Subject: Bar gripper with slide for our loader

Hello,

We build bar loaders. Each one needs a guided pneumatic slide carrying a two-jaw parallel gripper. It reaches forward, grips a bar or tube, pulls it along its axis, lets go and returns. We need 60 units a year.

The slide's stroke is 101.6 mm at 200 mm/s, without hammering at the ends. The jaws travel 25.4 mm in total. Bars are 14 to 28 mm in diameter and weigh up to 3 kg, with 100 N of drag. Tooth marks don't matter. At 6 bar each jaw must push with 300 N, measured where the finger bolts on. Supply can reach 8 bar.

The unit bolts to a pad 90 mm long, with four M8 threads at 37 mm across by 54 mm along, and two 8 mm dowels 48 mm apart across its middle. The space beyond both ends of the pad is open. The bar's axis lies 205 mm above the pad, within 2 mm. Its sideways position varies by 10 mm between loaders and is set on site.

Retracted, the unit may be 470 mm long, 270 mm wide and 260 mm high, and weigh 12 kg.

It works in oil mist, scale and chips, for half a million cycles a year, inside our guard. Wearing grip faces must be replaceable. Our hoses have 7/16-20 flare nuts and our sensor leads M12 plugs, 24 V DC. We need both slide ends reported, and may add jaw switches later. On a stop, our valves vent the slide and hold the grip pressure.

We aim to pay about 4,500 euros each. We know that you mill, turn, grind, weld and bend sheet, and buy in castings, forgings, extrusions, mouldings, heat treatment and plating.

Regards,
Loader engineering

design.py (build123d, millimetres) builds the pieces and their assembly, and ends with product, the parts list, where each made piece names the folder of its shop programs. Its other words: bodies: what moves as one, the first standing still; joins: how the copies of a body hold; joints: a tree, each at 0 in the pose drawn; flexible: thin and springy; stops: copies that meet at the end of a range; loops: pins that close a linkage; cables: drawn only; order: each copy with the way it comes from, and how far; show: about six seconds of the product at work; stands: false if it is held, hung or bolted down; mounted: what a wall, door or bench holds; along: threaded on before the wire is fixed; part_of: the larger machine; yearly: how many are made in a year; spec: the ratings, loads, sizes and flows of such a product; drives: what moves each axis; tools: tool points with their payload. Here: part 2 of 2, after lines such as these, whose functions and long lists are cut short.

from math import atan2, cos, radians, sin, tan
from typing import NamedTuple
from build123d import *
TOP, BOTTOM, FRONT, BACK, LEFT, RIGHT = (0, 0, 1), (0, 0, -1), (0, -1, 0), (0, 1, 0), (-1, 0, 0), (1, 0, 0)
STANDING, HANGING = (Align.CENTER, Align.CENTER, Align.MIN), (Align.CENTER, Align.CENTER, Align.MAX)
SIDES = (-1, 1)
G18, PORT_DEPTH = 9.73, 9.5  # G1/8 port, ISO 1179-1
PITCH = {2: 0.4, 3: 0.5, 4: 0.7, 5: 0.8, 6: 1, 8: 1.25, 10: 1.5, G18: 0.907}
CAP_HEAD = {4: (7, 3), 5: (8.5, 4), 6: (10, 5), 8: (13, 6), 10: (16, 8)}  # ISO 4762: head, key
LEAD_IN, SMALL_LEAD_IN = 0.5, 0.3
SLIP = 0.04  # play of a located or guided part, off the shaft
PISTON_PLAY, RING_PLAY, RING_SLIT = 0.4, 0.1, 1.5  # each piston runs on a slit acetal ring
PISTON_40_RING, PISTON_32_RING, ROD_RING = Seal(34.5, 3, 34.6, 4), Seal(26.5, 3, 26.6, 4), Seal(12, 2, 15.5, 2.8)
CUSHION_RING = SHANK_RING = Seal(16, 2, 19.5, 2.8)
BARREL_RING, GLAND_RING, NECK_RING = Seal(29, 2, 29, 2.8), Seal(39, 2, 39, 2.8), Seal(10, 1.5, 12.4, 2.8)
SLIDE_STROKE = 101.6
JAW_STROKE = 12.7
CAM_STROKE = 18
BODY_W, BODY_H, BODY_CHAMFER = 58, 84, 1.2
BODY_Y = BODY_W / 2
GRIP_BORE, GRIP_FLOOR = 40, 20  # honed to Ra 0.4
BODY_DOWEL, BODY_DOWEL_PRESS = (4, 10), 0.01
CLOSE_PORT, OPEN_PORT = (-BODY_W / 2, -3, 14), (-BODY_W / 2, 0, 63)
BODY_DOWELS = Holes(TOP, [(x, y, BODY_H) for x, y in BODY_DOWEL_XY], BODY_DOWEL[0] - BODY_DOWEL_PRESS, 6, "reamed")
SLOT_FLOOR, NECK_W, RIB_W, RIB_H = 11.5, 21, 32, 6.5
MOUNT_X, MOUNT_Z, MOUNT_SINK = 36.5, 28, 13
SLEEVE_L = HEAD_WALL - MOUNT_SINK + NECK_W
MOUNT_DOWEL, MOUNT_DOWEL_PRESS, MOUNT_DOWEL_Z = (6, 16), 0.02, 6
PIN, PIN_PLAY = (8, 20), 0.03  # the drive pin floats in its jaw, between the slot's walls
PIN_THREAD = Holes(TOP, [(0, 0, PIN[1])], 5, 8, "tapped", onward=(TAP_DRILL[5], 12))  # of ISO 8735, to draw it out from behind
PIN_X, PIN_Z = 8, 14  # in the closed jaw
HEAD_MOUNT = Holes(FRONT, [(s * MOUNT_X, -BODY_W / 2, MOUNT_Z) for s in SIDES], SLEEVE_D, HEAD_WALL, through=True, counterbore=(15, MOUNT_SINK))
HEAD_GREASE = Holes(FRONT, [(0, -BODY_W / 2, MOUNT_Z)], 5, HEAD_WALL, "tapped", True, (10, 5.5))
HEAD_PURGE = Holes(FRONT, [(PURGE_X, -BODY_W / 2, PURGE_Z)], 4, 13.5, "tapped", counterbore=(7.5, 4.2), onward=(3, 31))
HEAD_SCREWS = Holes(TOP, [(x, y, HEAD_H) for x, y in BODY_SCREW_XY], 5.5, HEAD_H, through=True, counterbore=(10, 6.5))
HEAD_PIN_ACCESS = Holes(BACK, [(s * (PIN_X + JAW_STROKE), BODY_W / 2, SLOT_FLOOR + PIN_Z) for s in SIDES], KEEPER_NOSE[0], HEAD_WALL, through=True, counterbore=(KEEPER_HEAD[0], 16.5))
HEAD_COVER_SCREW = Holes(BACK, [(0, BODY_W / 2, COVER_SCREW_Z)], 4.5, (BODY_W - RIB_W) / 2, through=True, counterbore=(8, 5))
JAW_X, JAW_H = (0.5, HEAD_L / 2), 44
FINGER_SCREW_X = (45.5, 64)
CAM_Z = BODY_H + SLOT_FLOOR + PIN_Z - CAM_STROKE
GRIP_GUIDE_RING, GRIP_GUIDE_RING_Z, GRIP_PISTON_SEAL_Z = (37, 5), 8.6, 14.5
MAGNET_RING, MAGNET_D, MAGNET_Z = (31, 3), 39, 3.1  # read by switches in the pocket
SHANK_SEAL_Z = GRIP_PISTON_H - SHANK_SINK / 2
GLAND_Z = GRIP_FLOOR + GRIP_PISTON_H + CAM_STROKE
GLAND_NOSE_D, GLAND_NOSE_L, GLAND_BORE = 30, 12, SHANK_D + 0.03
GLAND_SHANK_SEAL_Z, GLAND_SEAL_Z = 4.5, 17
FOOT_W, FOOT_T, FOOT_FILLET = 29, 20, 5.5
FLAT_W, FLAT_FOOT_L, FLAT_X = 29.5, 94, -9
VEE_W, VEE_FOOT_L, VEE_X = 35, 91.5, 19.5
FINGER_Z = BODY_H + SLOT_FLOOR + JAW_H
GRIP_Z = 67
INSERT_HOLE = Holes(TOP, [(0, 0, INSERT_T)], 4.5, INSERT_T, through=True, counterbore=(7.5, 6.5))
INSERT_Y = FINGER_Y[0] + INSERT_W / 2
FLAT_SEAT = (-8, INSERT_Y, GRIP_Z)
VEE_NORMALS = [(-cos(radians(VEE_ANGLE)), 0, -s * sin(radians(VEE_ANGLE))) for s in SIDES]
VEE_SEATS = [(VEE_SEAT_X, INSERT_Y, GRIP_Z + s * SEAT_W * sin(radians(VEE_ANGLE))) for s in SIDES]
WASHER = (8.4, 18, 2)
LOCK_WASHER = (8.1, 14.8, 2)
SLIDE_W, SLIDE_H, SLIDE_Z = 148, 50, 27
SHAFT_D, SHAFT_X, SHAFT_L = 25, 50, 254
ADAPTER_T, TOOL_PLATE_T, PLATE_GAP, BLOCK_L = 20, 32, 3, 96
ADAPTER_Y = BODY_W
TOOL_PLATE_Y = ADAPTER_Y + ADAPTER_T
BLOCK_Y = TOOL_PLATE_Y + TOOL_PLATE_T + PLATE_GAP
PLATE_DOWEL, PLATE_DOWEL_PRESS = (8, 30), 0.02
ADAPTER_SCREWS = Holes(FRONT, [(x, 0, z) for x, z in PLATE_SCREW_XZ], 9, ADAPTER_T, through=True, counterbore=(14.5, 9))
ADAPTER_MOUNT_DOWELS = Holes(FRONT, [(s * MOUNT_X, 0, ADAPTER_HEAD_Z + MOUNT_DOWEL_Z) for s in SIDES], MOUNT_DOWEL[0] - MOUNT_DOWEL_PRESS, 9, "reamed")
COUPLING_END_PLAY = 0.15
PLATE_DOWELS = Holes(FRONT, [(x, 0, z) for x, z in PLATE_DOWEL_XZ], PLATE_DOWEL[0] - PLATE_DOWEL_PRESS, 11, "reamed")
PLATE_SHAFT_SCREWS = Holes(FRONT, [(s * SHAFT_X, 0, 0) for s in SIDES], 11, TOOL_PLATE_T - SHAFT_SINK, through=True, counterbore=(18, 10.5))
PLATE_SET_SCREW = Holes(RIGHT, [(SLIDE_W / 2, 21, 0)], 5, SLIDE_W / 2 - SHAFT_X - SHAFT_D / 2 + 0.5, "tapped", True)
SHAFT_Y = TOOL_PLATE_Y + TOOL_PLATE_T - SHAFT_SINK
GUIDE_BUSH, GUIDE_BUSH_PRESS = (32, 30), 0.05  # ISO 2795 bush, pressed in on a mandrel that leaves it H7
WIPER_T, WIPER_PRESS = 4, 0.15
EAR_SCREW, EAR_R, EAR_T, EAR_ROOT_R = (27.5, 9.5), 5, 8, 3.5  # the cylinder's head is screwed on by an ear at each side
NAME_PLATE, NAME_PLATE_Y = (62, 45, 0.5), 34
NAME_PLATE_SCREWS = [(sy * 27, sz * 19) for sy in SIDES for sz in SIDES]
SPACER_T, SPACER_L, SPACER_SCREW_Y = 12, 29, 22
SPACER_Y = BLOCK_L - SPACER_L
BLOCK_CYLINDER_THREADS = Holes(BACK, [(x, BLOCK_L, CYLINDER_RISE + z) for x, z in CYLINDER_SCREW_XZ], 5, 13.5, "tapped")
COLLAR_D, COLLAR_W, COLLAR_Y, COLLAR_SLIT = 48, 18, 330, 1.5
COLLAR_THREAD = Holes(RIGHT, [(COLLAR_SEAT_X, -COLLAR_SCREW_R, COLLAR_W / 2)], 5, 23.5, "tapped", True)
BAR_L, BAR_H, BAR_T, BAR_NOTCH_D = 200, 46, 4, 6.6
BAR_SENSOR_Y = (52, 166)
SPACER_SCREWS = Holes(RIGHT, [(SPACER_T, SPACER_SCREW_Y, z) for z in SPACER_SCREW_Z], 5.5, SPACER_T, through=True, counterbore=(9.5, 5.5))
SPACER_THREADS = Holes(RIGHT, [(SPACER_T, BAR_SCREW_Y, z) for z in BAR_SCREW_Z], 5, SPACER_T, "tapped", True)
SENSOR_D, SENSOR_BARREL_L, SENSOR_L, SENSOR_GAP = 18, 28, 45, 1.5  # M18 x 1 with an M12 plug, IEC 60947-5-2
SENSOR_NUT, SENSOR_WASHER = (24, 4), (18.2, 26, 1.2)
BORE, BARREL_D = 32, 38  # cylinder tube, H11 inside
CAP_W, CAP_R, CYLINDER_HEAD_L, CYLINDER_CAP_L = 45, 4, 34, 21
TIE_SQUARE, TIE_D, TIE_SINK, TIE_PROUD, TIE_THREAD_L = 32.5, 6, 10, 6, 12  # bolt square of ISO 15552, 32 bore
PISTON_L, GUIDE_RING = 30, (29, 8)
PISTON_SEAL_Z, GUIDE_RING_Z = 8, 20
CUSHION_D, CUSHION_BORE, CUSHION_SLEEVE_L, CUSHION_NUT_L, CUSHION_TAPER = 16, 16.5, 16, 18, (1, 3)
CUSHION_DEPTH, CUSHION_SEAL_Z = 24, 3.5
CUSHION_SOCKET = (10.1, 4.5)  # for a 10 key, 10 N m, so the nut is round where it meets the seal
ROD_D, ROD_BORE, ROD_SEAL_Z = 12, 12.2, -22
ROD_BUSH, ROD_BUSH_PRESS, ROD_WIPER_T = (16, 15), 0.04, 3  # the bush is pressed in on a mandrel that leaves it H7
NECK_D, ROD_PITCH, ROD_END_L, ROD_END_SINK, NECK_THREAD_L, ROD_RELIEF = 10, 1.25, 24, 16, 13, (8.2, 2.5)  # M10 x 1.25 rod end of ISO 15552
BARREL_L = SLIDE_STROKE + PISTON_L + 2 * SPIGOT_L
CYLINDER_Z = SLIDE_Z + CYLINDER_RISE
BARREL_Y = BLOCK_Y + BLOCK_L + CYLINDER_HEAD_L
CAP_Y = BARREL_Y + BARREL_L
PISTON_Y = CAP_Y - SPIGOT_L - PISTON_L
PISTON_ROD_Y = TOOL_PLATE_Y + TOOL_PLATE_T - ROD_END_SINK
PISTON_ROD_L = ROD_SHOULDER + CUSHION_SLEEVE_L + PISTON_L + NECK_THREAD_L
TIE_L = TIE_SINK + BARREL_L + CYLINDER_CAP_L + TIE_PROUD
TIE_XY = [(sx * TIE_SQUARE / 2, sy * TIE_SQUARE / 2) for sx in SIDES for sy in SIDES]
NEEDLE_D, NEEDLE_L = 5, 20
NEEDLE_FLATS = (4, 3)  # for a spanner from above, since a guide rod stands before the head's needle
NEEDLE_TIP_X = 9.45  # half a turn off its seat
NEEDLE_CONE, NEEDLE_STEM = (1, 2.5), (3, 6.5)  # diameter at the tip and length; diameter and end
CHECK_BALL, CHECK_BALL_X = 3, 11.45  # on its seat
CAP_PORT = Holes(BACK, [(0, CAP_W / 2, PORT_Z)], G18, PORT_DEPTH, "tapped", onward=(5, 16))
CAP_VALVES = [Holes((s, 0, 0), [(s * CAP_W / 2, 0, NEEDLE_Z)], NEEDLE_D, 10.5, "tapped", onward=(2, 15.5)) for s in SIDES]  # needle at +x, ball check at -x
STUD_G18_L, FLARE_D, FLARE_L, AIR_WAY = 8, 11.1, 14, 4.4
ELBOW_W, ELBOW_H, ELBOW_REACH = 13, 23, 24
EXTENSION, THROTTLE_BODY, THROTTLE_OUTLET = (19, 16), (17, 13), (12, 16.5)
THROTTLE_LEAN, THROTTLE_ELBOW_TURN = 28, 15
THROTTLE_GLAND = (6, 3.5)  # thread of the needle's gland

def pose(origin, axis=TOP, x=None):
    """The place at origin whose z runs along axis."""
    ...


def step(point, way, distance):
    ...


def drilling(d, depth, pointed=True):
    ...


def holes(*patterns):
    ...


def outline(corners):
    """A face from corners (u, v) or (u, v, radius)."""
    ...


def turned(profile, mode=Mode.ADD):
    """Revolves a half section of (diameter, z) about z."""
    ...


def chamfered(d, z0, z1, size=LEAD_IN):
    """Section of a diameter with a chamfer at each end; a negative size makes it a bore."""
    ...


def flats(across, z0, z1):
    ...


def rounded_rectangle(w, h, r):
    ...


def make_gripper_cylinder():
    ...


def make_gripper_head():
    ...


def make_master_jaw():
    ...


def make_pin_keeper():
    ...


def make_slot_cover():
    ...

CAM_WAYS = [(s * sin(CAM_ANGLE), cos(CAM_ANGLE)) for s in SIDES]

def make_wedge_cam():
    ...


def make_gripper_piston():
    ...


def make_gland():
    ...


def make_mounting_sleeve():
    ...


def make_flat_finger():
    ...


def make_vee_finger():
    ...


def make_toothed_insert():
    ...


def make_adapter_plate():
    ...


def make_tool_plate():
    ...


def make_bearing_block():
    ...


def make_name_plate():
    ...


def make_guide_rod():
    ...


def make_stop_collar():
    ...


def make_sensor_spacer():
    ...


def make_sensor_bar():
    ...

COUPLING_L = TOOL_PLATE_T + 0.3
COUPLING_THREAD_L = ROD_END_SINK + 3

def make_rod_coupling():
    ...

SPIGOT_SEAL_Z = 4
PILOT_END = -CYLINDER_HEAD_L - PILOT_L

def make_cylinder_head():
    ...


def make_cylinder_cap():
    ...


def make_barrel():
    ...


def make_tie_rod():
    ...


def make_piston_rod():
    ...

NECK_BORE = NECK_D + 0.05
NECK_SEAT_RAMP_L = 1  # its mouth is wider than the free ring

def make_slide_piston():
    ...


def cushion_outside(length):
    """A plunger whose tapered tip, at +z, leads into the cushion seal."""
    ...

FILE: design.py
def make_cushion_sleeve():
    with BuildPart() as part:
        turned([(NECK_BORE, 0), *cushion_outside(CUSHION_SLEEVE_L), (NECK_BORE, CUSHION_SLEEVE_L)])
    return part.part


def make_cushion_nut():
    with BuildPart() as part:
        turned([(NECK_D, 0), *cushion_outside(CUSHION_NUT_L), (NECK_D, CUSHION_NUT_L)])
        hexagon(CUSHION_SOCKET[0], CUSHION_NUT_L - CUSHION_SOCKET[1], CUSHION_NUT_L, Mode.SUBTRACT)
    return part.part


NEEDLE_OUTSIDE = [(NEEDLE_CONE[0], 0), (NEEDLE_STEM[0], NEEDLE_CONE[1]), NEEDLE_STEM, *chamfered(NEEDLE_D, NEEDLE_STEM[1], NEEDLE_L)]


def make_cushion_needle():
    with BuildPart() as part:
        turned([(0, 0), *NEEDLE_OUTSIDE, (0, NEEDLE_L)])
        flats(NEEDLE_FLATS[0], NEEDLE_L - NEEDLE_FLATS[1], NEEDLE_L)
    return part.part


# Bought parts

def hexagon(across, z0, z1, mode=Mode.ADD):
    with BuildSketch(Plane.XY.offset(z0)) as sketch:
        RegularPolygon(across / 2, 6, major_radius=False)
    extrude(sketch.sketch, z1 - z0, mode=mode)


def make_cap_screw(d, length, head=None, key=None):
    head_d, key, head = CAP_HEAD[d][0], key or CAP_HEAD[d][1], head or d
    with BuildPart() as part:
        turned([(0, -length), (d - 1.2, -length), (d, 0.6 - length), (d, 0), (head_d, 0), (head_d, head - d / 10), (head_d - d / 6, head), (0, head)])
        hexagon(key, 0.45 * head, head, Mode.SUBTRACT)
    return part.part


def make_button_screw(d, length, head_d, head, key):
    with BuildPart() as part:
        turned([(0, -length), (d - 1.2, -length), (d, 0.6 - length), (d, 0), (head_d, 0), (head_d, 0.15 * head), (0.9 * head_d, 0.4 * head), (0.7 * head_d, 0.75 * head), (0.45 * head_d, head), (0, head)])
        hexagon(key, 0.4 * head, head, Mode.SUBTRACT)
    return part.part


def make_set_screw(d, length):
    with BuildPart() as part:
        turned([(0, -length), (d - 1.2, -length), (d, 0.6 - length), (d, 0), (0, 0)])
        hexagon(d / 2, -0.39 * length, 0, Mode.SUBTRACT)
    return part.part


def make_pan_screw():
    with BuildPart() as part:
        turned([(0, -5), (1.5, -5), (2, -4.75), (2, 0), (4, 0), (4, 0.9), (2.6, 1.6), (0, 1.6)])
        with Locations((0, 0, 1.6)):
            for turn in (0, 90):
                Box(2, 0.5, 1, rotation=(0, 0, turn), align=HANGING, mode=Mode.SUBTRACT)
    return part.part


def make_nut(d, across, height):
    corners, bevel = across / cos(radians(30)), 0.062 * across
    with BuildPart() as part:
        turned([(d, 0), (across, 0), (corners + 0.1, bevel), (corners + 0.1, height - bevel), (across, height), (d, height)])
        hexagon(across, 0, height, Mode.INTERSECT)
    return part.part


def make_ring(bore, outside, height):
    with BuildPart() as part:
        turned([(bore, 0), (outside, 0), (outside, height), (bore, height)])
    return part.part


def make_split_ring(bore, outside, height):
    with BuildPart() as part:
        add(make_ring(bore, outside, height))
        Box(RING_SLIT, outside, height, align=(Align.CENTER, Align.MIN, Align.MIN), mode=Mode.SUBTRACT)
    return part.part


def make_guide_ring(ring, bore):
    return make_split_ring(ring[0], bore - RING_PLAY, ring[1])


def make_bush(bore, outside, length, press):
    with BuildPart() as part:
        turned([*chamfered(outside + press, 0, length), *chamfered(bore, length, 0, -LEAD_IN)])
    return part.part


def make_wiper(shaft, outside, height):
    with BuildPart() as part:
        turned([(shaft + 1, 0), (outside + WIPER_PRESS, 0), (outside + WIPER_PRESS, height), (shaft + 2, height), (shaft - 0.4, height - 0.5)])
    return part.part


def make_dowel(d, length):
    with BuildPart() as part:
        turned([(0, 0), *chamfered(d, 0, length, d / 10), (0, length)])
    return part.part


def make_drive_pin():
    with BuildPart() as part:
        add(make_dowel(*PIN))
        holes(PIN_THREAD)
    return part.part


def make_o_ring(ring):
    with BuildPart() as part:
        Torus((ring.bore + ring.cord) / 2, ring.cord / 2)
    return part.part


def make_ball():
    with BuildPart() as part:
        Sphere(CHECK_BALL / 2)
    return part.part


def make_sensor():
    with BuildPart() as part:
        turned([(0, 0), *chamfered(SENSOR_D, 0, SENSOR_BARREL_L), (10.5, SENSOR_BARREL_L + 1), (10.5, SENSOR_L - 9), *chamfered(12, SENSOR_L - 9, SENSOR_L), (9, SENSOR_L), (9, SENSOR_L - 8), (0, SENSOR_L - 8)])
        with Locations((0, 0, SENSOR_L - 8)):
            with PolarLocations(2.5, 4, start_angle=45):
                Cylinder(0.5, 6, align=STANDING)
            with Locations((4.3, 0)):  # key of the A-coded plug
                Box(1.4, 1.4, 7, align=STANDING)
    return part.part


def flare_end(z):
    return [(FLARE_D - 1, z), (FLARE_D, z + 1), (FLARE_D, z + FLARE_L - 5), (9.2, z + FLARE_L - 4), (9.2, z + FLARE_L - 2.8), (5, z + FLARE_L)]


def port_stud():
    turned([(0, -STUD_G18_L), *chamfered(G18, -STUD_G18_L, 0)[:2], (G18, 0), (0, 0)])


def make_elbow():
    with BuildPart() as part:
        port_stud()
        turned([(0, 0), (ELBOW_W - 1, 0), (ELBOW_W - 1, 8), (0, 8)])
        with BuildSketch(Plane.XZ):  # forged body with spanner flats
            add(outline([(-ELBOW_W / 2, 8), (ELBOW_W / 2, 8), (ELBOW_W / 2, ELBOW_H - ELBOW_W / 2, 2), (ELBOW_REACH - FLARE_L, ELBOW_H - ELBOW_W / 2), (ELBOW_REACH - FLARE_L, ELBOW_H + ELBOW_W / 2), (-ELBOW_W / 2, ELBOW_H + ELBOW_W / 2, 8)]))
        body = extrude(amount=ELBOW_W / 2, both=True, mode=Mode.PRIVATE)
        ends = lambda e: abs(e.center().Z - 8) < 0.01 or abs(e.center().X - ELBOW_REACH + FLARE_L) < 0.01
        add(body.chamfer(1.8, None, [e for e in body.edges() if abs(e.center().Y) > ELBOW_W / 2 - 0.01 and not ends(e)]))
        nose = [(0, ELBOW_REACH - FLARE_L), *flare_end(ELBOW_REACH - FLARE_L), (0, ELBOW_REACH)]
        revolve(Plane.XZ * outline([(z, ELBOW_H + d / 2) for d, z in nose]), Axis((0, 0, ELBOW_H), RIGHT))
        with Locations(pose((0, 0, -STUD_G18_L), BOTTOM)):
            drilling(AIR_WAY + 0.4, STUD_G18_L + ELBOW_H + 2.5)
        with Locations(pose((ELBOW_REACH, 0, ELBOW_H), RIGHT)):
            drilling(AIR_WAY, ELBOW_REACH, pointed=False)
    return part.part


def make_straight_adapter():
    with BuildPart() as part:
        port_stud()
        hexagon(14, 0, 9)
        turned([(0, 9), *flare_end(9), (0, 9 + FLARE_L)])
        Cylinder(AIR_WAY / 2, 4 * FLARE_L, mode=Mode.SUBTRACT)
    return part.part


def make_extension():
    with BuildPart() as part:
        add(make_nut(G18, *EXTENSION))
        port_stud()
        Cylinder(G18 / 2, EXTENSION[1] - STUD_G18_L - 2, align=STANDING)
        Cylinder(AIR_WAY / 2, 2 * EXTENSION[1], mode=Mode.SUBTRACT)
    return part.part


def make_throttle_body():
    (across, length), (outlet_w, outlet_h) = THROTTLE_BODY, THROTTLE_OUTLET
    with BuildPart() as part:
        port_stud()
        extrude(outline(rounded_rectangle(across, across, 3)), length, dir=TOP)
        extrude(Plane.YZ * Pos(0, length / 2) * outline(rounded_rectangle(outlet_w + 1, outlet_w, 2)), outlet_h, dir=RIGHT)
        Cylinder(AIR_WAY / 2, 2 * length, mode=Mode.SUBTRACT)
        with Locations(pose((outlet_h, 0, length / 2), RIGHT)):
            drilling(G18, STUD_G18_L + 1.5, pointed=False)
            drilling(AIR_WAY - 0.4, outlet_h, pointed=False)
        with Locations((0, 0, length)):
            drilling(*THROTTLE_GLAND, pointed=False)
    return part.part


def make_throttle_knob():
    with BuildPart() as part:
        hexagon(14, 0, 3)
        turned([(0, -9), (1, -9), (2.5, -THROTTLE_GLAND[1]), (THROTTLE_GLAND[0], -THROTTLE_GLAND[1]), (THROTTLE_GLAND[0], 3), (5, 3), (5, 9.5), *chamfered(8.5, 9.5, 15, 0.8), (0, 15)])
        hexagon(8, 3, 5.5)  # lock nut
        with Locations((0, 0, 9.5)):
            with PolarLocations(4.4, 14):  # flutes of the knob
                Cylinder(0.5, 5.5, align=STANDING, mode=Mode.SUBTRACT)
    return part.part


# Places

ON_BODY, ON_HEAD = Pos(0, BODY_Y, 0), Pos(0, BODY_Y, BODY_H)
ON_ADAPTER, ON_TOOL_PLATE, ON_BLOCK = (Pos(0, y, SLIDE_Z) for y in (ADAPTER_Y, TOOL_PLATE_Y, BLOCK_Y))
ON_JAWS = [ON_HEAD * Rot(0, 0, turn) * Pos(JAW_STROKE, 0, SLOT_FLOOR) for turn in (180, 0)]
ON_FLAT, ON_VEE = (Pos(x, BODY_Y, FINGER_Z) for x in (FLAT_X, VEE_X))
ON_INSERTS = [ON_FLAT * pose(FLAT_SEAT, RIGHT, BACK), *[ON_VEE * pose(p, n, BACK) for p, n in zip(VEE_SEATS, VEE_NORMALS)]]
ON_CAPS = [pose((0, BARREL_Y, CYLINDER_Z), BACK, LEFT), pose((0, CAP_Y, CYLINDER_Z), FRONT, RIGHT)]
ON_COLLAR = pose((SHAFT_X, COLLAR_Y, SLIDE_Z), BACK, LEFT)
ON_SPACER = ON_BLOCK * Pos(SLIDE_W / 2, SPACER_Y, 0)
ON_BAR = ON_SPACER * pose((SPACER_T, 0, 0), RIGHT, BACK)
ON_NAME_PLATE = ON_BLOCK * pose((SLIDE_W / 2, NAME_PLATE_Y, 0), RIGHT, BACK)
ON_EXTENSION = ON_BODY * pose(CLOSE_PORT, LEFT, TOP)
ON_THROTTLE = ON_EXTENSION * Pos(0, 0, EXTENSION[1]) * Rot(0, 0, THROTTLE_LEAN)
ON_ELBOWS = [*[cap * pose(CAP_PORT.at[0], BACK, way) for cap, way in zip(ON_CAPS, (RIGHT, TOP))],
             ON_THROTTLE * pose((THROTTLE_OUTLET[1], 0, THROTTLE_BODY[1] / 2), RIGHT, TOP) * Rot(0, 0, THROTTLE_ELBOW_TURN)]
ON_OPEN_PORT = ON_BODY * pose(OPEN_PORT, LEFT)
SENSOR_SINK = SLIDE_W / 2 + SPACER_T - SHAFT_X - COLLAR_D / 2 - SENSOR_GAP


def in_holes(place, h, sunk=None):
    """A place in each hole, on the counterbore's floor or sunk below the mouth."""
    return [place * pose(step(p, h.side, -(h.counterbore[1] if sunk is None else sunk)), h.side) for p in h.at]


def on_cylinder(y, way=BACK):
    return pose((0, y, CYLINDER_Z), way, RIGHT)


def on_foot(jaw, raised):
    return [ON_JAWS[jaw] * Pos(x, 0, JAW_H + FOOT_T + raised) for x in FINGER_SCREW_X]


if __name__ == "__main__":
    guide_rod, tie_rod, needle, jaw, insert, sleeve = make_guide_rod(), make_tie_rod(), make_cushion_needle(), make_master_jaw(), make_toothed_insert(), make_mounting_sleeve()
    guide_bush, wiper, elbow, sensor, ball = make_bush(SHAFT_D, *GUIDE_BUSH, GUIDE_BUSH_PRESS), make_wiper(SHAFT_D, GUIDE_BUSH[0], WIPER_T), make_elbow(), make_sensor(), make_ball()
    shank_seal, barrel_seal, cushion_seal = (make_o_ring(ring) for ring in (SHANK_RING, BARREL_RING, CUSHION_RING))
    thread_seal = make_ring(NEEDLE_D, 10, 1)
    washer, lock_washer, seal_washer, sensor_washer = make_ring(*WASHER), make_split_ring(*LOCK_WASHER), make_ring(5.3, 10, 1), make_ring(*SENSOR_WASHER)
    tie_nut, needle_nut, sensor_nut = make_nut(TIE_D, 10, 5.2), make_nut(NEEDLE_D, 8, 2.5), make_nut(SENSOR_D, *SENSOR_NUT)
    plate_screw, check_plug = make_pan_screw(), make_button_screw(5, 10, 9.5, 2.75, 3)
    plate_dowel, mount_dowel, body_dowel, drive_pin, keeper = make_dowel(*PLATE_DOWEL), make_dowel(*MOUNT_DOWEL), make_dowel(*BODY_DOWEL), make_drive_pin(), make_pin_keeper()
    screw = {size: make_cap_screw(*size) for size in [(4, 8), (4, 12), (4, 16), (5, 8), (5, 12), (5, 16), (5, 20), (5, 55), (6, 20), (8, 25), (8, 35), (8, 60), (10, 20), (8, 30, 5, 5)]}
    guide_ends = [ON_BLOCK * pose((s * SHAFT_X, y, 0), way) for y, way in ((0, FRONT), (BLOCK_L, BACK)) for s in SIDES]
    cap_sides = [[in_holes(cap, valve, 0)[0] for cap in ON_CAPS] for valve in CAP_VALVES]
    assembly = Compound(children=[
        ON_BLOCK * make_bearing_block(),  # Bearing block-1
        *[end * Pos(0, 0, -WIPER_T - GUIDE_BUSH[1]) * guide_bush for end in guide_ends],  # Guide bush
        *[end * Pos(0, 0, -WIPER_T) * wiper for end in guide_ends],  # Wiper
        ON_NAME_PLATE * make_name_plate(),  # Name plate-1
        *[ON_NAME_PLATE * Pos(u, v, NAME_PLATE[2]) * plate_screw for u, v in NAME_PLATE_SCREWS],  # Name plate screw
        ON_CAPS[0] * make_cylinder_head(),  # Cylinder head-1
        ON_CAPS[1] * make_cylinder_cap(),  # Cylinder cap-1
        ON_CAPS[0] * make_barrel(),  # Barrel-1
        *[ON_CAPS[0] * Pos(x, y, -TIE_SINK) * tie_rod for x, y in TIE_XY],  # Tie rod
        *[ON_CAPS[0] * Pos(x, y, BARREL_L + CYLINDER_CAP_L) * tie_nut for x, y in TIE_XY],  # Tie rod nut
        ON_CAPS[0] * Pos(0, 0, PILOT_END + ROD_WIPER_T) * make_bush(ROD_D, *ROD_BUSH, ROD_BUSH_PRESS),  # Rod bush-1
        ON_CAPS[0] * pose((0, 0, PILOT_END + ROD_WIPER_T), BOTTOM) * make_wiper(ROD_D, ROD_BUSH[0], ROD_WIPER_T),  # Rod wiper-1
        ON_CAPS[0] * Pos(0, 0, ROD_SEAL_Z) * make_o_ring(ROD_RING),  # Rod seal-1
        *[cap * Pos(0, 0, SPIGOT_SEAL_Z) * barrel_seal for cap in ON_CAPS],  # Barrel seal
        *[cap * Pos(0, 0, CUSHION_SEAL_Z) * cushion_seal for cap in ON_CAPS],  # Cushion seal
        *[side * Pos(0, 0, NEEDLE_TIP_X - CAP_W / 2) * needle for side in cap_sides[1]],  # Cushion needle
        *[side * thread_seal for side in cap_sides[1]],  # Thread seal
        *[side * seal_washer for side in cap_sides[0]],  # Sealing washer
        *[side * Pos(0, 0, 1) * needle_nut for side in cap_sides[1]],  # Needle nut
        *[side * Pos(0, 0, CHECK_BALL_X - CAP_W / 2) * ball for side in cap_sides[0]],  # Check ball
        *[side * Pos(0, 0, 1) * check_plug for side in cap_sides[0]],  # Check plug
        *[place * elbow for place in ON_ELBOWS],  # Elbow
        *[place * screw[5, 20] for place in in_holes(ON_BLOCK, BLOCK_CYLINDER_THREADS, -EAR_T)],  # Cylinder screw
        ON_SPACER * make_sensor_spacer(),  # Sensor spacer-1
        *[place * screw[5, 16] for place in in_holes(ON_SPACER, SPACER_SCREWS)],  # Spacer screw
        ON_BAR * make_sensor_bar(),  # Sensor bar-1
        *[place * screw[5, 12] for place in in_holes(ON_SPACER, SPACER_THREADS, -BAR_T)],  # Bar screw
        *[ON_BAR * Pos(y, 0, -SENSOR_SINK) * sensor for y in BAR_SENSOR_Y],  # Sensor
        *[ON_BAR * Pos(y, 0, BAR_T) * sensor_washer for y in BAR_SENSOR_Y],  # Sensor washer
        *[ON_BAR * Pos(y, 0, z) * sensor_nut for z in (-SENSOR_NUT[1], BAR_T + SENSOR_WASHER[2]) for y in BAR_SENSOR_Y],  # Sensor nut
        on_cylinder(PISTON_ROD_Y) * make_piston_rod(),  # Piston rod-1
        on_cylinder(PISTON_Y, FRONT) * make_cushion_sleeve(),  # Cushion sleeve-1
        on_cylinder(PISTON_Y) * make_slide_piston(),  # Slide piston-1
        on_cylinder(PISTON_Y + (NECK_SEAT_RAMP_L + NECK_RING.width) / 2) * make_o_ring(NECK_RING),  # Neck seal-1
        on_cylinder(PISTON_Y + PISTON_SEAL_Z) * make_o_ring(PISTON_32_RING),  # Slide piston seal-1
        on_cylinder(PISTON_Y + GUIDE_RING_Z - GUIDE_RING[1] / 2) * make_guide_ring(GUIDE_RING, BORE),  # Guide ring-1
        on_cylinder(PISTON_Y + PISTON_L) * make_cushion_nut(),  # Cushion nut-1
        on_cylinder(TOOL_PLATE_Y + COUPLING_END_PLAY) * make_rod_coupling(),  # Rod coupling-1
        on_cylinder(TOOL_PLATE_Y + COUPLING_END_PLAY + COUPLING_L) * make_nut(NECK_D, 16, 5),  # Jam nut-1
        ON_TOOL_PLATE * make_tool_plate(),  # Tool plate-1
        *[pose((s * SHAFT_X, SHAFT_Y, SLIDE_Z), BACK) * guide_rod for s in SIDES],  # Guide rod
        *[place * screw[10, 20] for place in in_holes(ON_TOOL_PLATE, PLATE_SHAFT_SCREWS)],  # Guide rod screw
        ON_TOOL_PLATE * pose((SHAFT_X + (SHAFT_D - SLIP) / 2 + 10, *PLATE_SET_SCREW.at[0][1:]), RIGHT) * make_set_screw(5, 10),  # Guide rod set screw-1
        ON_COLLAR * make_stop_collar(),  # Stop collar-1
        in_holes(ON_COLLAR, COLLAR_THREAD)[0] * screw[5, 16],  # Collar screw-1
        ON_ADAPTER * make_adapter_plate(),  # Adapter plate-1
        *[place * plate_dowel for place in in_holes(ON_TOOL_PLATE, PLATE_DOWELS, PLATE_DOWELS.depth)],  # Plate dowel
        *[place * screw[8, 25] for place in in_holes(ON_ADAPTER, ADAPTER_SCREWS)],  # Adapter screw
        *[place * mount_dowel for place in in_holes(ON_ADAPTER, ADAPTER_MOUNT_DOWELS, ADAPTER_MOUNT_DOWELS.depth)],  # Mounting dowel
        ON_HEAD * make_gripper_head(),  # Gripper head-1
        ON_HEAD * Pos(0, 0, SLOT_FLOOR) * make_slot_cover(),  # Slot cover-1
        in_holes(ON_HEAD, HEAD_COVER_SCREW)[0] * screw[4, 16],  # Cover screw-1
        in_holes(ON_HEAD, HEAD_GREASE)[0] * screw[5, 8],  # Grease plug-1
        in_holes(ON_HEAD, HEAD_PURGE)[0] * screw[4, 8],  # Purge plug-1
        *[place * keeper for place in in_holes(ON_HEAD, HEAD_PIN_ACCESS)],  # Pin keeper
        *[place * sleeve for place in in_holes(ON_HEAD, HEAD_MOUNT, MOUNT_SINK + SLEEVE_L)],  # Mounting sleeve
        *[place * screw[8, 60] for place in in_holes(ON_HEAD, HEAD_MOUNT)],  # Mounting screw
        ON_BODY * make_gripper_cylinder(),  # Gripper cylinder-1
        *[place * body_dowel for place in in_holes(ON_BODY, BODY_DOWELS, BODY_DOWELS.depth)],  # Body dowel
        *[place * screw[5, 55] for place in in_holes(ON_HEAD, HEAD_SCREWS)],  # Body screw
        ON_BODY * Pos(0, 0, GLAND_Z) * make_gland(),  # Gland-1
        ON_BODY * Pos(0, 0, GLAND_Z + GLAND_SEAL_Z) * make_o_ring(GLAND_RING),  # Gland seal-1
        ON_BODY * Pos(0, 0, GLAND_Z + GLAND_SHANK_SEAL_Z) * shank_seal,  # Shank seal-1
        ON_EXTENSION * make_extension(),  # Port extension-1
        ON_THROTTLE * make_throttle_body(),  # Throttle body-1
        ON_THROTTLE * Pos(0, 0, THROTTLE_BODY[1]) * make_throttle_knob(),  # Throttle knob-1
        ON_OPEN_PORT * make_straight_adapter(),  # Straight adapter-1
        ON_BODY * Pos(0, 0, GRIP_FLOOR) * make_gripper_piston(),  # Gripper piston-1
        ON_BODY * Pos(0, 0, GRIP_FLOOR + GRIP_PISTON_SEAL_Z) * make_o_ring(PISTON_40_RING),  # Gripper seal-1
        ON_BODY * Pos(0, 0, GRIP_FLOOR + SHANK_SEAL_Z) * shank_seal,  # Shank seal-2
        ON_BODY * Pos(0, 0, GRIP_FLOOR + GRIP_GUIDE_RING_Z - GRIP_GUIDE_RING[1] / 2) * make_guide_ring(GRIP_GUIDE_RING, GRIP_BORE),  # Gripper guide ring-1
        ON_BODY * Pos(0, 0, GRIP_FLOOR + MAGNET_Z - MAGNET_RING[1] / 2) * make_split_ring(MAGNET_RING[0], MAGNET_D, MAGNET_RING[1]),  # Magnet ring-1
        ON_BODY * pose((0, 0, GRIP_FLOOR), BOTTOM) * screw[6, 20],  # Piston screw-1
        ON_BODY * Pos(0, 0, CAM_Z) * make_wedge_cam(),  # Wedge cam-1
        *[place * jaw for place in ON_JAWS],  # Master jaw
        *[place * drive_pin for place in in_holes(ON_HEAD, HEAD_PIN_ACCESS, (BODY_W + PIN[1]) / 2)],  # Drive pin
        ON_FLAT * make_flat_finger(),  # Flat finger-1
        ON_VEE * make_vee_finger(),  # Vee finger-1
        *[place * insert for place in ON_INSERTS],  # Toothed insert
        *[in_holes(place, INSERT_HOLE)[0] * screw[4, 12] for place in ON_INSERTS],  # Insert screw
        *[place * washer for place in on_foot(0, 0) + on_foot(1, 0)],  # Finger washer
        *[place * lock_washer for place in on_foot(0, WASHER[2])],  # Lock washer
        *[place * screw[8, 35] for place in on_foot(0, WASHER[2] + LOCK_WASHER[2])],  # Flat finger screw
        *[place * screw[8, 30, 5, 5] for place in on_foot(1, WASHER[2])],  # Vee finger screw
    ])


def copies(name, *numbers):
    return [f"{name}-{n}" for n in numbers or (1,)]


def thread(male, d, pitch, start, end):
    return {"male": male, "d": d, "pitch": pitch, "from": list(start), "to": list(end)}

def made(name, material, finish, **more):
    return {name: {"folder": name.lower().replace(" ", "_"), "material": material, "finish": finish, **more}}


def put(names, way, travel):
    return {"put": names, "from": list(way), "travel": travel}


def air(mouth, chamber, bore, **joints):
    return {"of": "air", "bar": 6, "in": list(mouth.position), "out": list(chamber), "open": joints, "bore": bore}


ALUMINIUM, CASE_STEEL, BRASS = "aluminium 6061-T6", "case-hardening steel 16MnCr5", "brass C360"
OLIVE, NICKEL, BLACK = "#77786b anodised aluminium", "#8e8a79 nickel", "blackened steel"
PORT_STUD = thread(True, G18, PITCH[G18], (0, 0, 0), (0, 0, -STUD_G18_L))
GRIP_POINT = (FLAT_X + 18, BODY_Y + INSERT_Y, FINGER_Z + GRIP_Z)
ELBOW_MOUTHS = [place * Pos(ELBOW_REACH - 2, 0, ELBOW_H) for place in ON_ELBOWS]
FITTING = {"material": "steel", "finish": "#8b887c nickel"}

product = {
    "name": "Guided pneumatic slide with parallel gripper",
    "yearly": 60,
    "pieces": {
        **made("Bearing block", ALUMINIUM, "#b8bcae anodised aluminium"),
        **made("Name plate", "aluminium 5052-H32", "#b4b7aa anodised aluminium"),
        **made("Cylinder head", ALUMINIUM, "#8d8d8c anodised aluminium"),
        **made("Cylinder cap", ALUMINIUM, "#8d8d8c anodised aluminium"),
        **made("Barrel", "aluminium 6063-T6", "aluminium"),
        **made("Tie rod", "steel C45", BLACK, threads=[thread(True, TIE_D, 1, (0, 0, 0), (0, 0, TIE_THREAD_L)), thread(True, TIE_D, 1, (0, 0, TIE_L), (0, 0, TIE_L - TIE_THREAD_L))]),
        **made("Cushion needle", BRASS, "brass", threads=[thread(True, NEEDLE_D, PITCH[NEEDLE_D], (0, 0, NEEDLE_STEM[1]), (0, 0, NEEDLE_L))]),
        **made("Sensor spacer", "mild steel S235", "#6c6a5c nickel"),
        **made("Sensor bar", "structural steel S355", "#77757a zinc steel"),
        **made("Piston rod", "steel C45", "chrome", threads=[thread(True, NECK_D, ROD_PITCH, (0, 0, 0), (0, 0, ROD_END_L)), thread(True, NECK_D, ROD_PITCH, (0, 0, PISTON_ROD_L), (0, 0, PISTON_ROD_L - NECK_THREAD_L))]),
        **made("Cushion sleeve", BRASS, "brass"),
        **made("Slide piston", ALUMINIUM, "aluminium"),
        **made("Cushion nut", BRASS, "brass", threads=[thread(False, NECK_D, ROD_PITCH, (0, 0, 0), (0, 0, CUSHION_NUT_L - CUSHION_SOCKET[1]))]),
        **made("Rod coupling", "steel C45", BLACK, threads=[thread(False, NECK_D, ROD_PITCH, (0, 0, COUPLING_L), (0, 0, COUPLING_L - COUPLING_THREAD_L))]),
        **made("Tool plate", ALUMINIUM, "#c3c5c0 anodised aluminium"),
        **made("Guide rod", "hardened shaft steel", "#c6c7c5 steel"),
        **made("Stop collar", "steel C45", BLACK),
        **made("Adapter plate", ALUMINIUM, "#615b51 anodised aluminium"),
        **made("Gripper head", ALUMINIUM, OLIVE),
        **made("Slot cover", ALUMINIUM, OLIVE),
        **made("Mounting sleeve", "steel C45", BLACK),
        **made("Gripper cylinder", ALUMINIUM, "#6f7168 anodised aluminium"),
        **made("Gland", "phosphor bronze", "bronze"),
        **made("Gripper piston", ALUMINIUM, "aluminium"),
        **made("Wedge cam", CASE_STEEL, "steel"),
        **made("Master jaw", CASE_STEEL, BLACK),
        **made("Pin keeper", BRASS, "brass"),
        **made("Flat finger", "alloy steel 42CrMo4", NICKEL),
        **made("Vee finger", "alloy steel 42CrMo4", NICKEL),
        **made("Toothed insert", "tool steel O1", "#75736f steel"),
        "Guide bush": {"bought": "sintered bronze bush 25x32x30 ISO 2795", "material": "sintered bronze", "finish": "bronze"},
        "Rod bush": {"bought": "sintered bronze bush 12x16x15 ISO 2795", "material": "sintered bronze", "finish": "bronze"},
        "Wiper": {"bought": "wiper ring G25x32x4", "material": "rubber NBR", "finish": "black rubber"},
        "Rod wiper": {"bought": "wiper ring G12x16x3", "material": "rubber NBR", "finish": "black rubber"},
        "Magnet ring": {"bought": "split piston magnet ring 39x31x3, NBR-bonded ferrite", "material": "rubber NBR", "finish": "black rubber", "grams": 5},
        "Guide ring": {"bought": "split piston guide ring 32x29x8", "material": "acetal (POM)", "finish": "white plastic", "flexible": True},
        "Gripper guide ring": {"bought": "split piston guide ring 40x37x5", "material": "acetal (POM)", "finish": "white plastic", "flexible": True},
        "Thread seal": {"bought": "thread seal washer M5, NBR lip bonded in steel", "material": "steel", "finish": "zinc steel"},
        **{name: {"bought": f"ORING {ring.bore}x{ring.cord}", "material": "rubber NBR"} for name, ring in {
            "Rod seal": ROD_RING, "Barrel seal": BARREL_RING, "Cushion seal": CUSHION_RING, "Shank seal": SHANK_RING, "Neck seal": NECK_RING, "Slide piston seal": PISTON_32_RING, "Gripper seal": PISTON_40_RING, "Gland seal": GLAND_RING}.items()},
        **{name: {"bought": size, "finish": BLACK} for name, size in {
            "Cylinder screw": "ISO4762 M5x20", "Spacer screw": "ISO4762 M5x16", "Bar screw": "ISO4762 M5x12", "Guide rod screw": "ISO4762 M10x20", "Collar screw": "ISO4762 M5x16",
            "Adapter screw": "ISO4762 M8x25", "Cover screw": "ISO4762 M4x16", "Mounting screw": "ISO4762 M8x60", "Body screw": "ISO4762 M5x55", "Piston screw": "ISO4762 M6x20",
            "Insert screw": "ISO4762 M4x12", "Flat finger screw": "ISO4762 M8x35", "Guide rod set screw": "ISO4026 M5x10", "Plate dowel": "ISO2338 8x30"}.items()},
        **{name: {"bought": size} for name, size in {
            "Name plate screw": "ISO7045 M2x5", "Tie rod nut": "ISO4032 M6", "Needle nut": "ISO4035 M5", "Jam nut": "ISO4035 M10x1.25", "Sealing washer": "NYLON M5",
            "Check plug": "ISO7380 M5x10", "Grease plug": "ISO4762 M5x8", "Purge plug": "ISO4762 M4x8", "Check ball": "BALL 3", "Body dowel": "ISO2338 4x10", "Mounting dowel": "ISO2338 6x16"}.items()},
        "Drive pin": {"bought": "hardened pull dowel ISO 8735 8x20", "material": "bearing steel 100Cr6", "finish": "steel", "threads": [thread(False, PIN_THREAD.d, PITCH[PIN_THREAD.d], PIN_THREAD.at[0], (0, 0, PIN[1] - PIN_THREAD.depth))]},
        "Vee finger screw": {"bought": "low head cap screw DIN 7984 M8x30", "material": "steel", "finish": BLACK, "threads": [thread(True, 8, PITCH[8], (0, 0, 0), (0, 0, -30))]},
        "Finger washer": {"bought": "hardened washer 8.4x18x2", "material": "steel", "finish": "#5c5b58 steel"},
        "Lock washer": {"bought": "lock washer DIN 127 B8", "material": "steel", "finish": "#5c5b58 steel"},
        "Sensor": {"bought": "inductive proximity switch M18x1, PNP, 24 V DC 200 mA, 5 mm range, M12 plug", "finish": "#c4bba4 nickel", "grams": 40, "threads": [thread(True, SENSOR_D, 1, (0, 0, 0), (0, 0, SENSOR_BARREL_L))]},
        "Sensor nut": {"bought": "sensor lock nut M18x1", "material": "brass", "finish": "#c4bba4 nickel", "threads": [thread(False, SENSOR_D, 1, (0, 0, 0), (0, 0, SENSOR_NUT[1]))]},
        "Sensor washer": {"bought": "lock washer 18.2x26x1.2", "material": "steel", "finish": "#7d7566 steel"},
        "Elbow": {"bought": "adjustable elbow G1/8 with seal to 7/16-20 flare", **FITTING, "threads": [PORT_STUD]},
        "Straight adapter": {"bought": "straight adapter G1/8 with seal to 7/16-20 flare", **FITTING, "threads": [PORT_STUD]},
        "Port extension": {"bought": "hexagon extension G1/8 with seal", **FITTING, "threads": [PORT_STUD, thread(False, G18, PITCH[G18], (0, 0, EXTENSION[1]), (0, 0, EXTENSION[1] - STUD_G18_L - 2))]},
        "Throttle body": {"bought": "right-angle flow control valve G1/8, 10 bar", "material": "brass", "finish": "#9a9684 nickel", "threads": [
            PORT_STUD, thread(False, G18, PITCH[G18], (THROTTLE_OUTLET[1], 0, THROTTLE_BODY[1] / 2), (THROTTLE_OUTLET[1] - STUD_G18_L - 1.5, 0, THROTTLE_BODY[1] / 2)),
            thread(False, THROTTLE_GLAND[0], 0.5, (0, 0, THROTTLE_BODY[1]), (0, 0, THROTTLE_BODY[1] - THROTTLE_GLAND[1]))]},
        "Throttle knob": {"bought": "right-angle flow control valve G1/8, 10 bar", "material": "brass", "finish": "brass", "threads": [thread(True, THROTTLE_GLAND[0], 0.5, (0, 0, 0), (0, 0, -THROTTLE_GLAND[1]))]},
    },
    "bodies": {
        "frame": copies("Bearing block"),
        "carriage": [
            *[f"{name}-1" for name in ("Tool plate", "Adapter plate", "Piston rod", "Cushion sleeve", "Slide piston", "Neck seal", "Slide piston seal", "Guide ring", "Cushion nut", "Rod coupling", "Jam nut",
                                       "Stop collar", "Collar screw", "Gripper head", "Slot cover", "Cover screw", "Grease plug", "Purge plug", "Gripper cylinder", "Gland", "Gland seal",
                                       "Port extension", "Throttle body", "Throttle knob", "Straight adapter", "Guide rod set screw")],
            *[copy for name in ("Guide rod", "Guide rod screw", "Plate dowel", "Mounting dowel", "Mounting sleeve", "Mounting screw", "Pin keeper", "Body dowel") for copy in copies(name, 1, 2)],
            *copies("Adapter screw", 1, 2, 3, 4), *copies("Body screw", 1, 2, 3, 4), "Shank seal-1", "Elbow-3"],
        "wedge": ["Gripper piston-1", "Gripper seal-1", "Shank seal-2", "Gripper guide ring-1", "Magnet ring-1", "Piston screw-1", "Wedge cam-1"],
        "left jaw": ["Master jaw-1", "Drive pin-1", "Flat finger-1", "Toothed insert-1", "Insert screw-1", *copies("Finger washer", 1, 2), *copies("Lock washer", 1, 2), *copies("Flat finger screw", 1, 2)],
        "right jaw": ["Master jaw-2", "Drive pin-2", "Vee finger-1", *copies("Toothed insert", 2, 3), *copies("Insert screw", 2, 3), *copies("Finger washer", 3, 4), *copies("Vee finger screw", 1, 2)],
    },
    "joins": [
        *[[copy, "Bearing block-1", "press"] for copy in copies("Guide bush", 1, 2, 3, 4) + copies("Wiper", 1, 2, 3, 4)],
        *[[copy, "Cylinder head-1", "press"] for copy in ("Rod bush-1", "Rod wiper-1")],
        *[[f"Plate dowel-{n}", "Tool plate-1", "press"] for n in (1, 2)],
        *[[f"Body dowel-{n}", "Gripper cylinder-1", "press"] for n in (1, 2)],
        *[[f"Mounting dowel-{n}", "Adapter plate-1", "press"] for n in (1, 2)],
        ["Stop collar-1", "Guide rod-2", "clamp"],
    ],
    "joints": [
        {"name": "slide", "type": "slide", "on": "frame", "moves": "carriage", "at": [0, BLOCK_Y, SLIDE_Z], "axis": FRONT, "range": [0, SLIDE_STROKE]},
        {"name": "grip", "type": "slide", "on": "carriage", "moves": "wedge", "at": [0, BODY_Y, GLAND_Z], "axis": TOP, "range": [0, CAM_STROKE]},
        *[{"name": name, "type": "slide", "on": "carriage", "moves": name, "at": [s * MOUNT_X, BODY_Y, BODY_H + MOUNT_Z], "axis": [-s, 0, 0], "range": [0, JAW_STROKE]} for s, name in zip(SIDES, ("left jaw", "right jaw"))],
    ],
    "loops": [{"type": "slot", "between": ["wedge", name], "at": [s * (PIN_X + JAW_STROKE), BODY_Y, CAM_Z + CAM_STROKE], "axis": BACK, "along": [way[0], 0, way[1]]} for s, way, name in zip(SIDES, CAM_WAYS, ("left jaw", "right jaw"))],
    "stops": [
        {"joint": "slide", "at": 0, "between": ["Slide piston-1", "Cylinder cap-1"]},
        {"joint": "slide", "at": SLIDE_STROKE, "between": ["Slide piston-1", "Cylinder head-1"]},
        {"joint": "grip", "at": 0, "between": ["Gripper piston-1", "Gripper cylinder-1"]},
        {"joint": "grip", "at": CAM_STROKE, "between": ["Gripper piston-1", "Gland-1"]},
    ],
    # Rated at 6 bar and peak at 8 bar, on the rod side of each piston, the weaker one.
    "drives": [
        {"joint": "slide", "by": ["Barrel-1", "Slide piston-1"], "rated": 410, "peak": 550, "speed": 200},
        {"joint": "grip", "by": ["Gripper cylinder-1", "Gripper piston-1"], "rated": 630, "peak": 840, "speed": 60},
    ],
    "tools": [{"on": "Vee finger-1", "at": GRIP_POINT, "payload_kg": 3}],
    # Air, 6 bar (8 at most), from two 5/2 valves in the machine, the slide's with exhaust throttles: Elbow-2 extends, Elbow-1 retracts, Elbow-3 closes through the throttle, the straight adapter opens.
    # 24 V DC, 0.2 A each, from the machine's inputs to the M12 plugs: Sensor-1 reports extended, Sensor-2 retracted.
    # The gripper piston's magnet reports open and closed to switches that the machine fits in the pocket; the unit carries none.
    # The machine's stop button vents the slide's valve; a check valve there keeps the grip. Hoses and leads are the machine's and end at these fittings and plugs.
    "cables": [],
    "order": [
        {"put": ["Bearing block-1"]},
        put(copies("Guide bush", 1, 2), FRONT, 40), put(copies("Guide bush", 3, 4), BACK, 40),
        put(copies("Wiper", 1, 2), FRONT, 15), put(copies("Wiper", 3, 4), BACK, 15),
        put(["Name plate-1"], RIGHT, 15), put(copies("Name plate screw", 1, 2, 3, 4), RIGHT, 15),
        {"group": "piston", "steps": [
            {"put": ["Slide piston-1"]},
            put(["Slide piston seal-1"], FRONT, 20), put(["Guide ring-1"], BACK, 20),
        ]},
        {"group": "rod", "steps": [
            {"put": ["Piston rod-1"]},
            put(["Cushion sleeve-1"], BACK, 70), put(["Neck seal-1"], BACK, 50), put(["@piston"], BACK, 55), put(["Cushion nut-1"], BACK, 25),
        ]},
        {"group": "rear end", "steps": [
            {"put": ["Cylinder cap-1"]},
            put(["Cushion seal-2"], FRONT, 15), put(["Barrel seal-2"], FRONT, 15),
            put(["Cushion needle-2"], RIGHT, 25), put(["Thread seal-2"], RIGHT, 15), put(["Needle nut-2"], RIGHT, 15),
            put(["Check ball-2"], LEFT, 25), put(["Sealing washer-2"], LEFT, 15), put(["Check plug-2"], LEFT, 15),
        ]},
        {"group": "cylinder", "steps": [
            {"put": ["Cylinder head-1"]},
            put(["Rod seal-1"], FRONT, 30), put(["Rod bush-1"], FRONT, 25), put(["Rod wiper-1"], FRONT, 15), put(["Cushion seal-1"], BACK, 15), put(["Barrel seal-1"], BACK, 15),
            put(["Cushion needle-1"], LEFT, 25), put(["Thread seal-1"], LEFT, 15), put(["Needle nut-1"], LEFT, 15),
            put(["Check ball-1"], RIGHT, 25), put(["Sealing washer-1"], RIGHT, 15), put(["Check plug-1"], RIGHT, 15),
            put(["Barrel-1"], BACK, 20), put(["@rod"], BACK, 310), put(copies("Tie rod", 1, 2, 3, 4), BACK, 25),
            put(["@rear end"], BACK, 45), put(copies("Tie rod nut", 1, 2, 3, 4), BACK, 15),
            put(copies("Elbow", 1, 2), TOP, 20), put(["Jam nut-1"], FRONT, 30),
        ]},
        put(["@cylinder"], BACK, 125), put(copies("Cylinder screw", 1, 2, 3, 4), BACK, 30),
        {"group": "carriage", "steps": [
            {"put": ["Tool plate-1"]},
            put(["Guide rod-2"], BACK, 30), put(["Guide rod screw-2"], FRONT, 40), put(["Guide rod set screw-1"], RIGHT, 20), put(copies("Plate dowel", 1, 2), FRONT, 20),
        ]},
        put(["@carriage"], FRONT, 265), put(["Guide rod-1"], BACK, 125), put(["Guide rod screw-1"], FRONT, 40), put(["Rod coupling-1"], FRONT, 45),
        put(["Stop collar-1"], BACK, 30), put(["Collar screw-1"], LEFT, 25),
        {"group": "adapter", "steps": [{"put": ["Adapter plate-1"]}, put(copies("Mounting dowel", 1, 2), FRONT, 20)]},
        put(["@adapter"], FRONT, 30), put(copies("Adapter screw", 1, 2, 3, 4), FRONT, 45),
        {"group": "gland", "steps": [{"put": ["Gland-1"]}, put(["Shank seal-1"], BOTTOM, 15), put(["Gland seal-1"], BOTTOM, 25)]},
        {"group": "gripper piston", "steps": [{"put": ["Gripper piston-1"]}, put(["Shank seal-2"], TOP, 15), put(["Gripper seal-1"], TOP, 15), put(["Gripper guide ring-1"], BOTTOM, 15), put(["Magnet ring-1"], BOTTOM, 15)]},
        {"group": "gripper body", "steps": [{"put": ["Gripper cylinder-1"]}, put(copies("Body dowel", 1, 2), TOP, 15)]},
        {"group": "throttle", "steps": [{"put": ["Throttle body-1"]}, put(["Throttle knob-1"], LEFT, 15), put(["Elbow-3"], (0, sin(radians(THROTTLE_LEAN)), cos(radians(THROTTLE_LEAN))), 15)]},
        {"group": "gripper", "steps": [
            {"put": ["Gripper head-1"]},
            put(["Wedge cam-1"], TOP, 120), put(["Slot cover-1"], RIGHT, 105), put(["Cover screw-1"], BACK, 30),
            put(["Master jaw-1"], LEFT, 70), put(["Master jaw-2"], RIGHT, 70), put(copies("Mounting sleeve", 1, 2), FRONT, 50),
            put(["@gland"], BOTTOM, 65), put(["@gripper piston"], BOTTOM, 20), put(["Piston screw-1"], BOTTOM, 30),
            put(["@gripper body"], BOTTOM, 80), put(copies("Drive pin", 1, 2), BACK, 50), put(copies("Pin keeper", 1, 2), BACK, 30),
            put(copies("Body screw", 1, 2, 3, 4), TOP, 70), put(["Grease plug-1", "Purge plug-1"], FRONT, 20),
            put(["Port extension-1"], LEFT, 15), put(["@throttle"], LEFT, 15), put(["Straight adapter-1"], LEFT, 15),
        ]},
        put(["@gripper"], FRONT, 30), put(copies("Mounting screw", 1, 2), FRONT, 80),
        {"group": "flat finger", "steps": [{"put": ["Flat finger-1"]}, put(["Toothed insert-1"], RIGHT, 20), put(["Insert screw-1"], RIGHT, 25)]},
        {"group": "vee finger", "steps": [{"put": ["Vee finger-1"]}, *[move for n, way in zip((2, 3), VEE_NORMALS) for move in (put([f"Toothed insert-{n}"], FRONT, 30), put([f"Insert screw-{n}"], way, 35))]]},
        put(["@flat finger"], TOP, 30), put(["@vee finger"], TOP, 30),
        put(copies("Finger washer", 1, 2, 3, 4), TOP, 15), put(copies("Lock washer", 1, 2), TOP, 15),
        put(copies("Flat finger screw", 1, 2) + copies("Vee finger screw", 1, 2), TOP, 45),
        put(["Sensor spacer-1"], RIGHT, 20), put(copies("Spacer screw", 1, 2), RIGHT, 30),
        {"group": "sensor bar", "steps": [
            {"put": ["Sensor bar-1"]},
            put(copies("Sensor", 1, 2), RIGHT, 25), put(copies("Sensor nut", 1, 2), LEFT, 20), put(copies("Sensor washer", 1, 2), RIGHT, 40), put(copies("Sensor nut", 3, 4), RIGHT, 40),
        ]},
        put(["@sensor bar"], RIGHT, 30), put(copies("Bar screw", 1, 2), RIGHT, 25),
    ],
    "show": [
        {"move": {"slide": SLIDE_STROKE}, "seconds": 1.8},
        {"move": {"grip": CAM_STROKE}, "seconds": 1.2},
        {"move": {"slide": 0}, "seconds": 1.8},
        {"move": {"grip": 0}, "seconds": 1.2},
    ],
    "stands": False,
    "mounted": ["Bearing block-1"],  # on a pad no longer than the block, inside the machine's guard: jaws and tool plate pinch
    "part_of": "bar loader",
    "spec": {
        "size": [220, 406, 229],
        "grams": 10400,
        "volts": 24,
        "mates": [[copy, "G1/8"] for copy in ("Cylinder head-1", "Cylinder cap-1", "Gripper cylinder-1")],
        # Force on each master jaw at 6 bar; friction in the guide under the long fingers leaves about 260 N at the inserts.
        "work": [{"drive": "grip", "by": "fluid", "out": jaw, "travel": JAW_STROKE, "newtons": 300, "rated": 630} for jaw in ("left jaw", "right jaw")],
        "flows": [
            air(ELBOW_MOUTHS[0], (0, BARREL_Y + BARREL_L / 2, CYLINDER_Z + BORE / 3), 2, slide=0),
            air(ELBOW_MOUTHS[1], (0, BARREL_Y + BARREL_L / 2, CYLINDER_Z + BORE / 3), 2, slide=SLIDE_STROKE),
            air(ELBOW_MOUTHS[2], (0, BODY_Y, CLOSE_PORT[2] - 2), 1, grip=0),
            air(ON_OPEN_PORT * Pos(0, 0, FLARE_L), (GLAND_NOSE_D / 2, BODY_Y, GLAND_Z - CAM_STROKE / 2), 2, grip=0),
        ],
        "loads": [
            {"in": "Barrel-1", "bar": 8}, {"in": "Gripper cylinder-1", "bar": 8},
            {"on": "Vee finger-1", "newtons": 30, "way": BOTTOM, "at": GRIP_POINT},
            {"on": "Vee finger-1", "newtons": 640, "way": BACK, "at": GRIP_POINT},  # the slide stalls at 8 bar
            {"on": "Flat finger-1", "newtons": 710, "way": LEFT, "at": GRIP_POINT},  # gripping at 8 bar
            {"on": "Sensor bar-1", "newtons": 100, "way": RIGHT, "at": tuple((ON_BAR * Pos(BAR_SENSOR_Y[1], 0, 0)).position)},  # a pull on the rear plug
        ],
    },
}
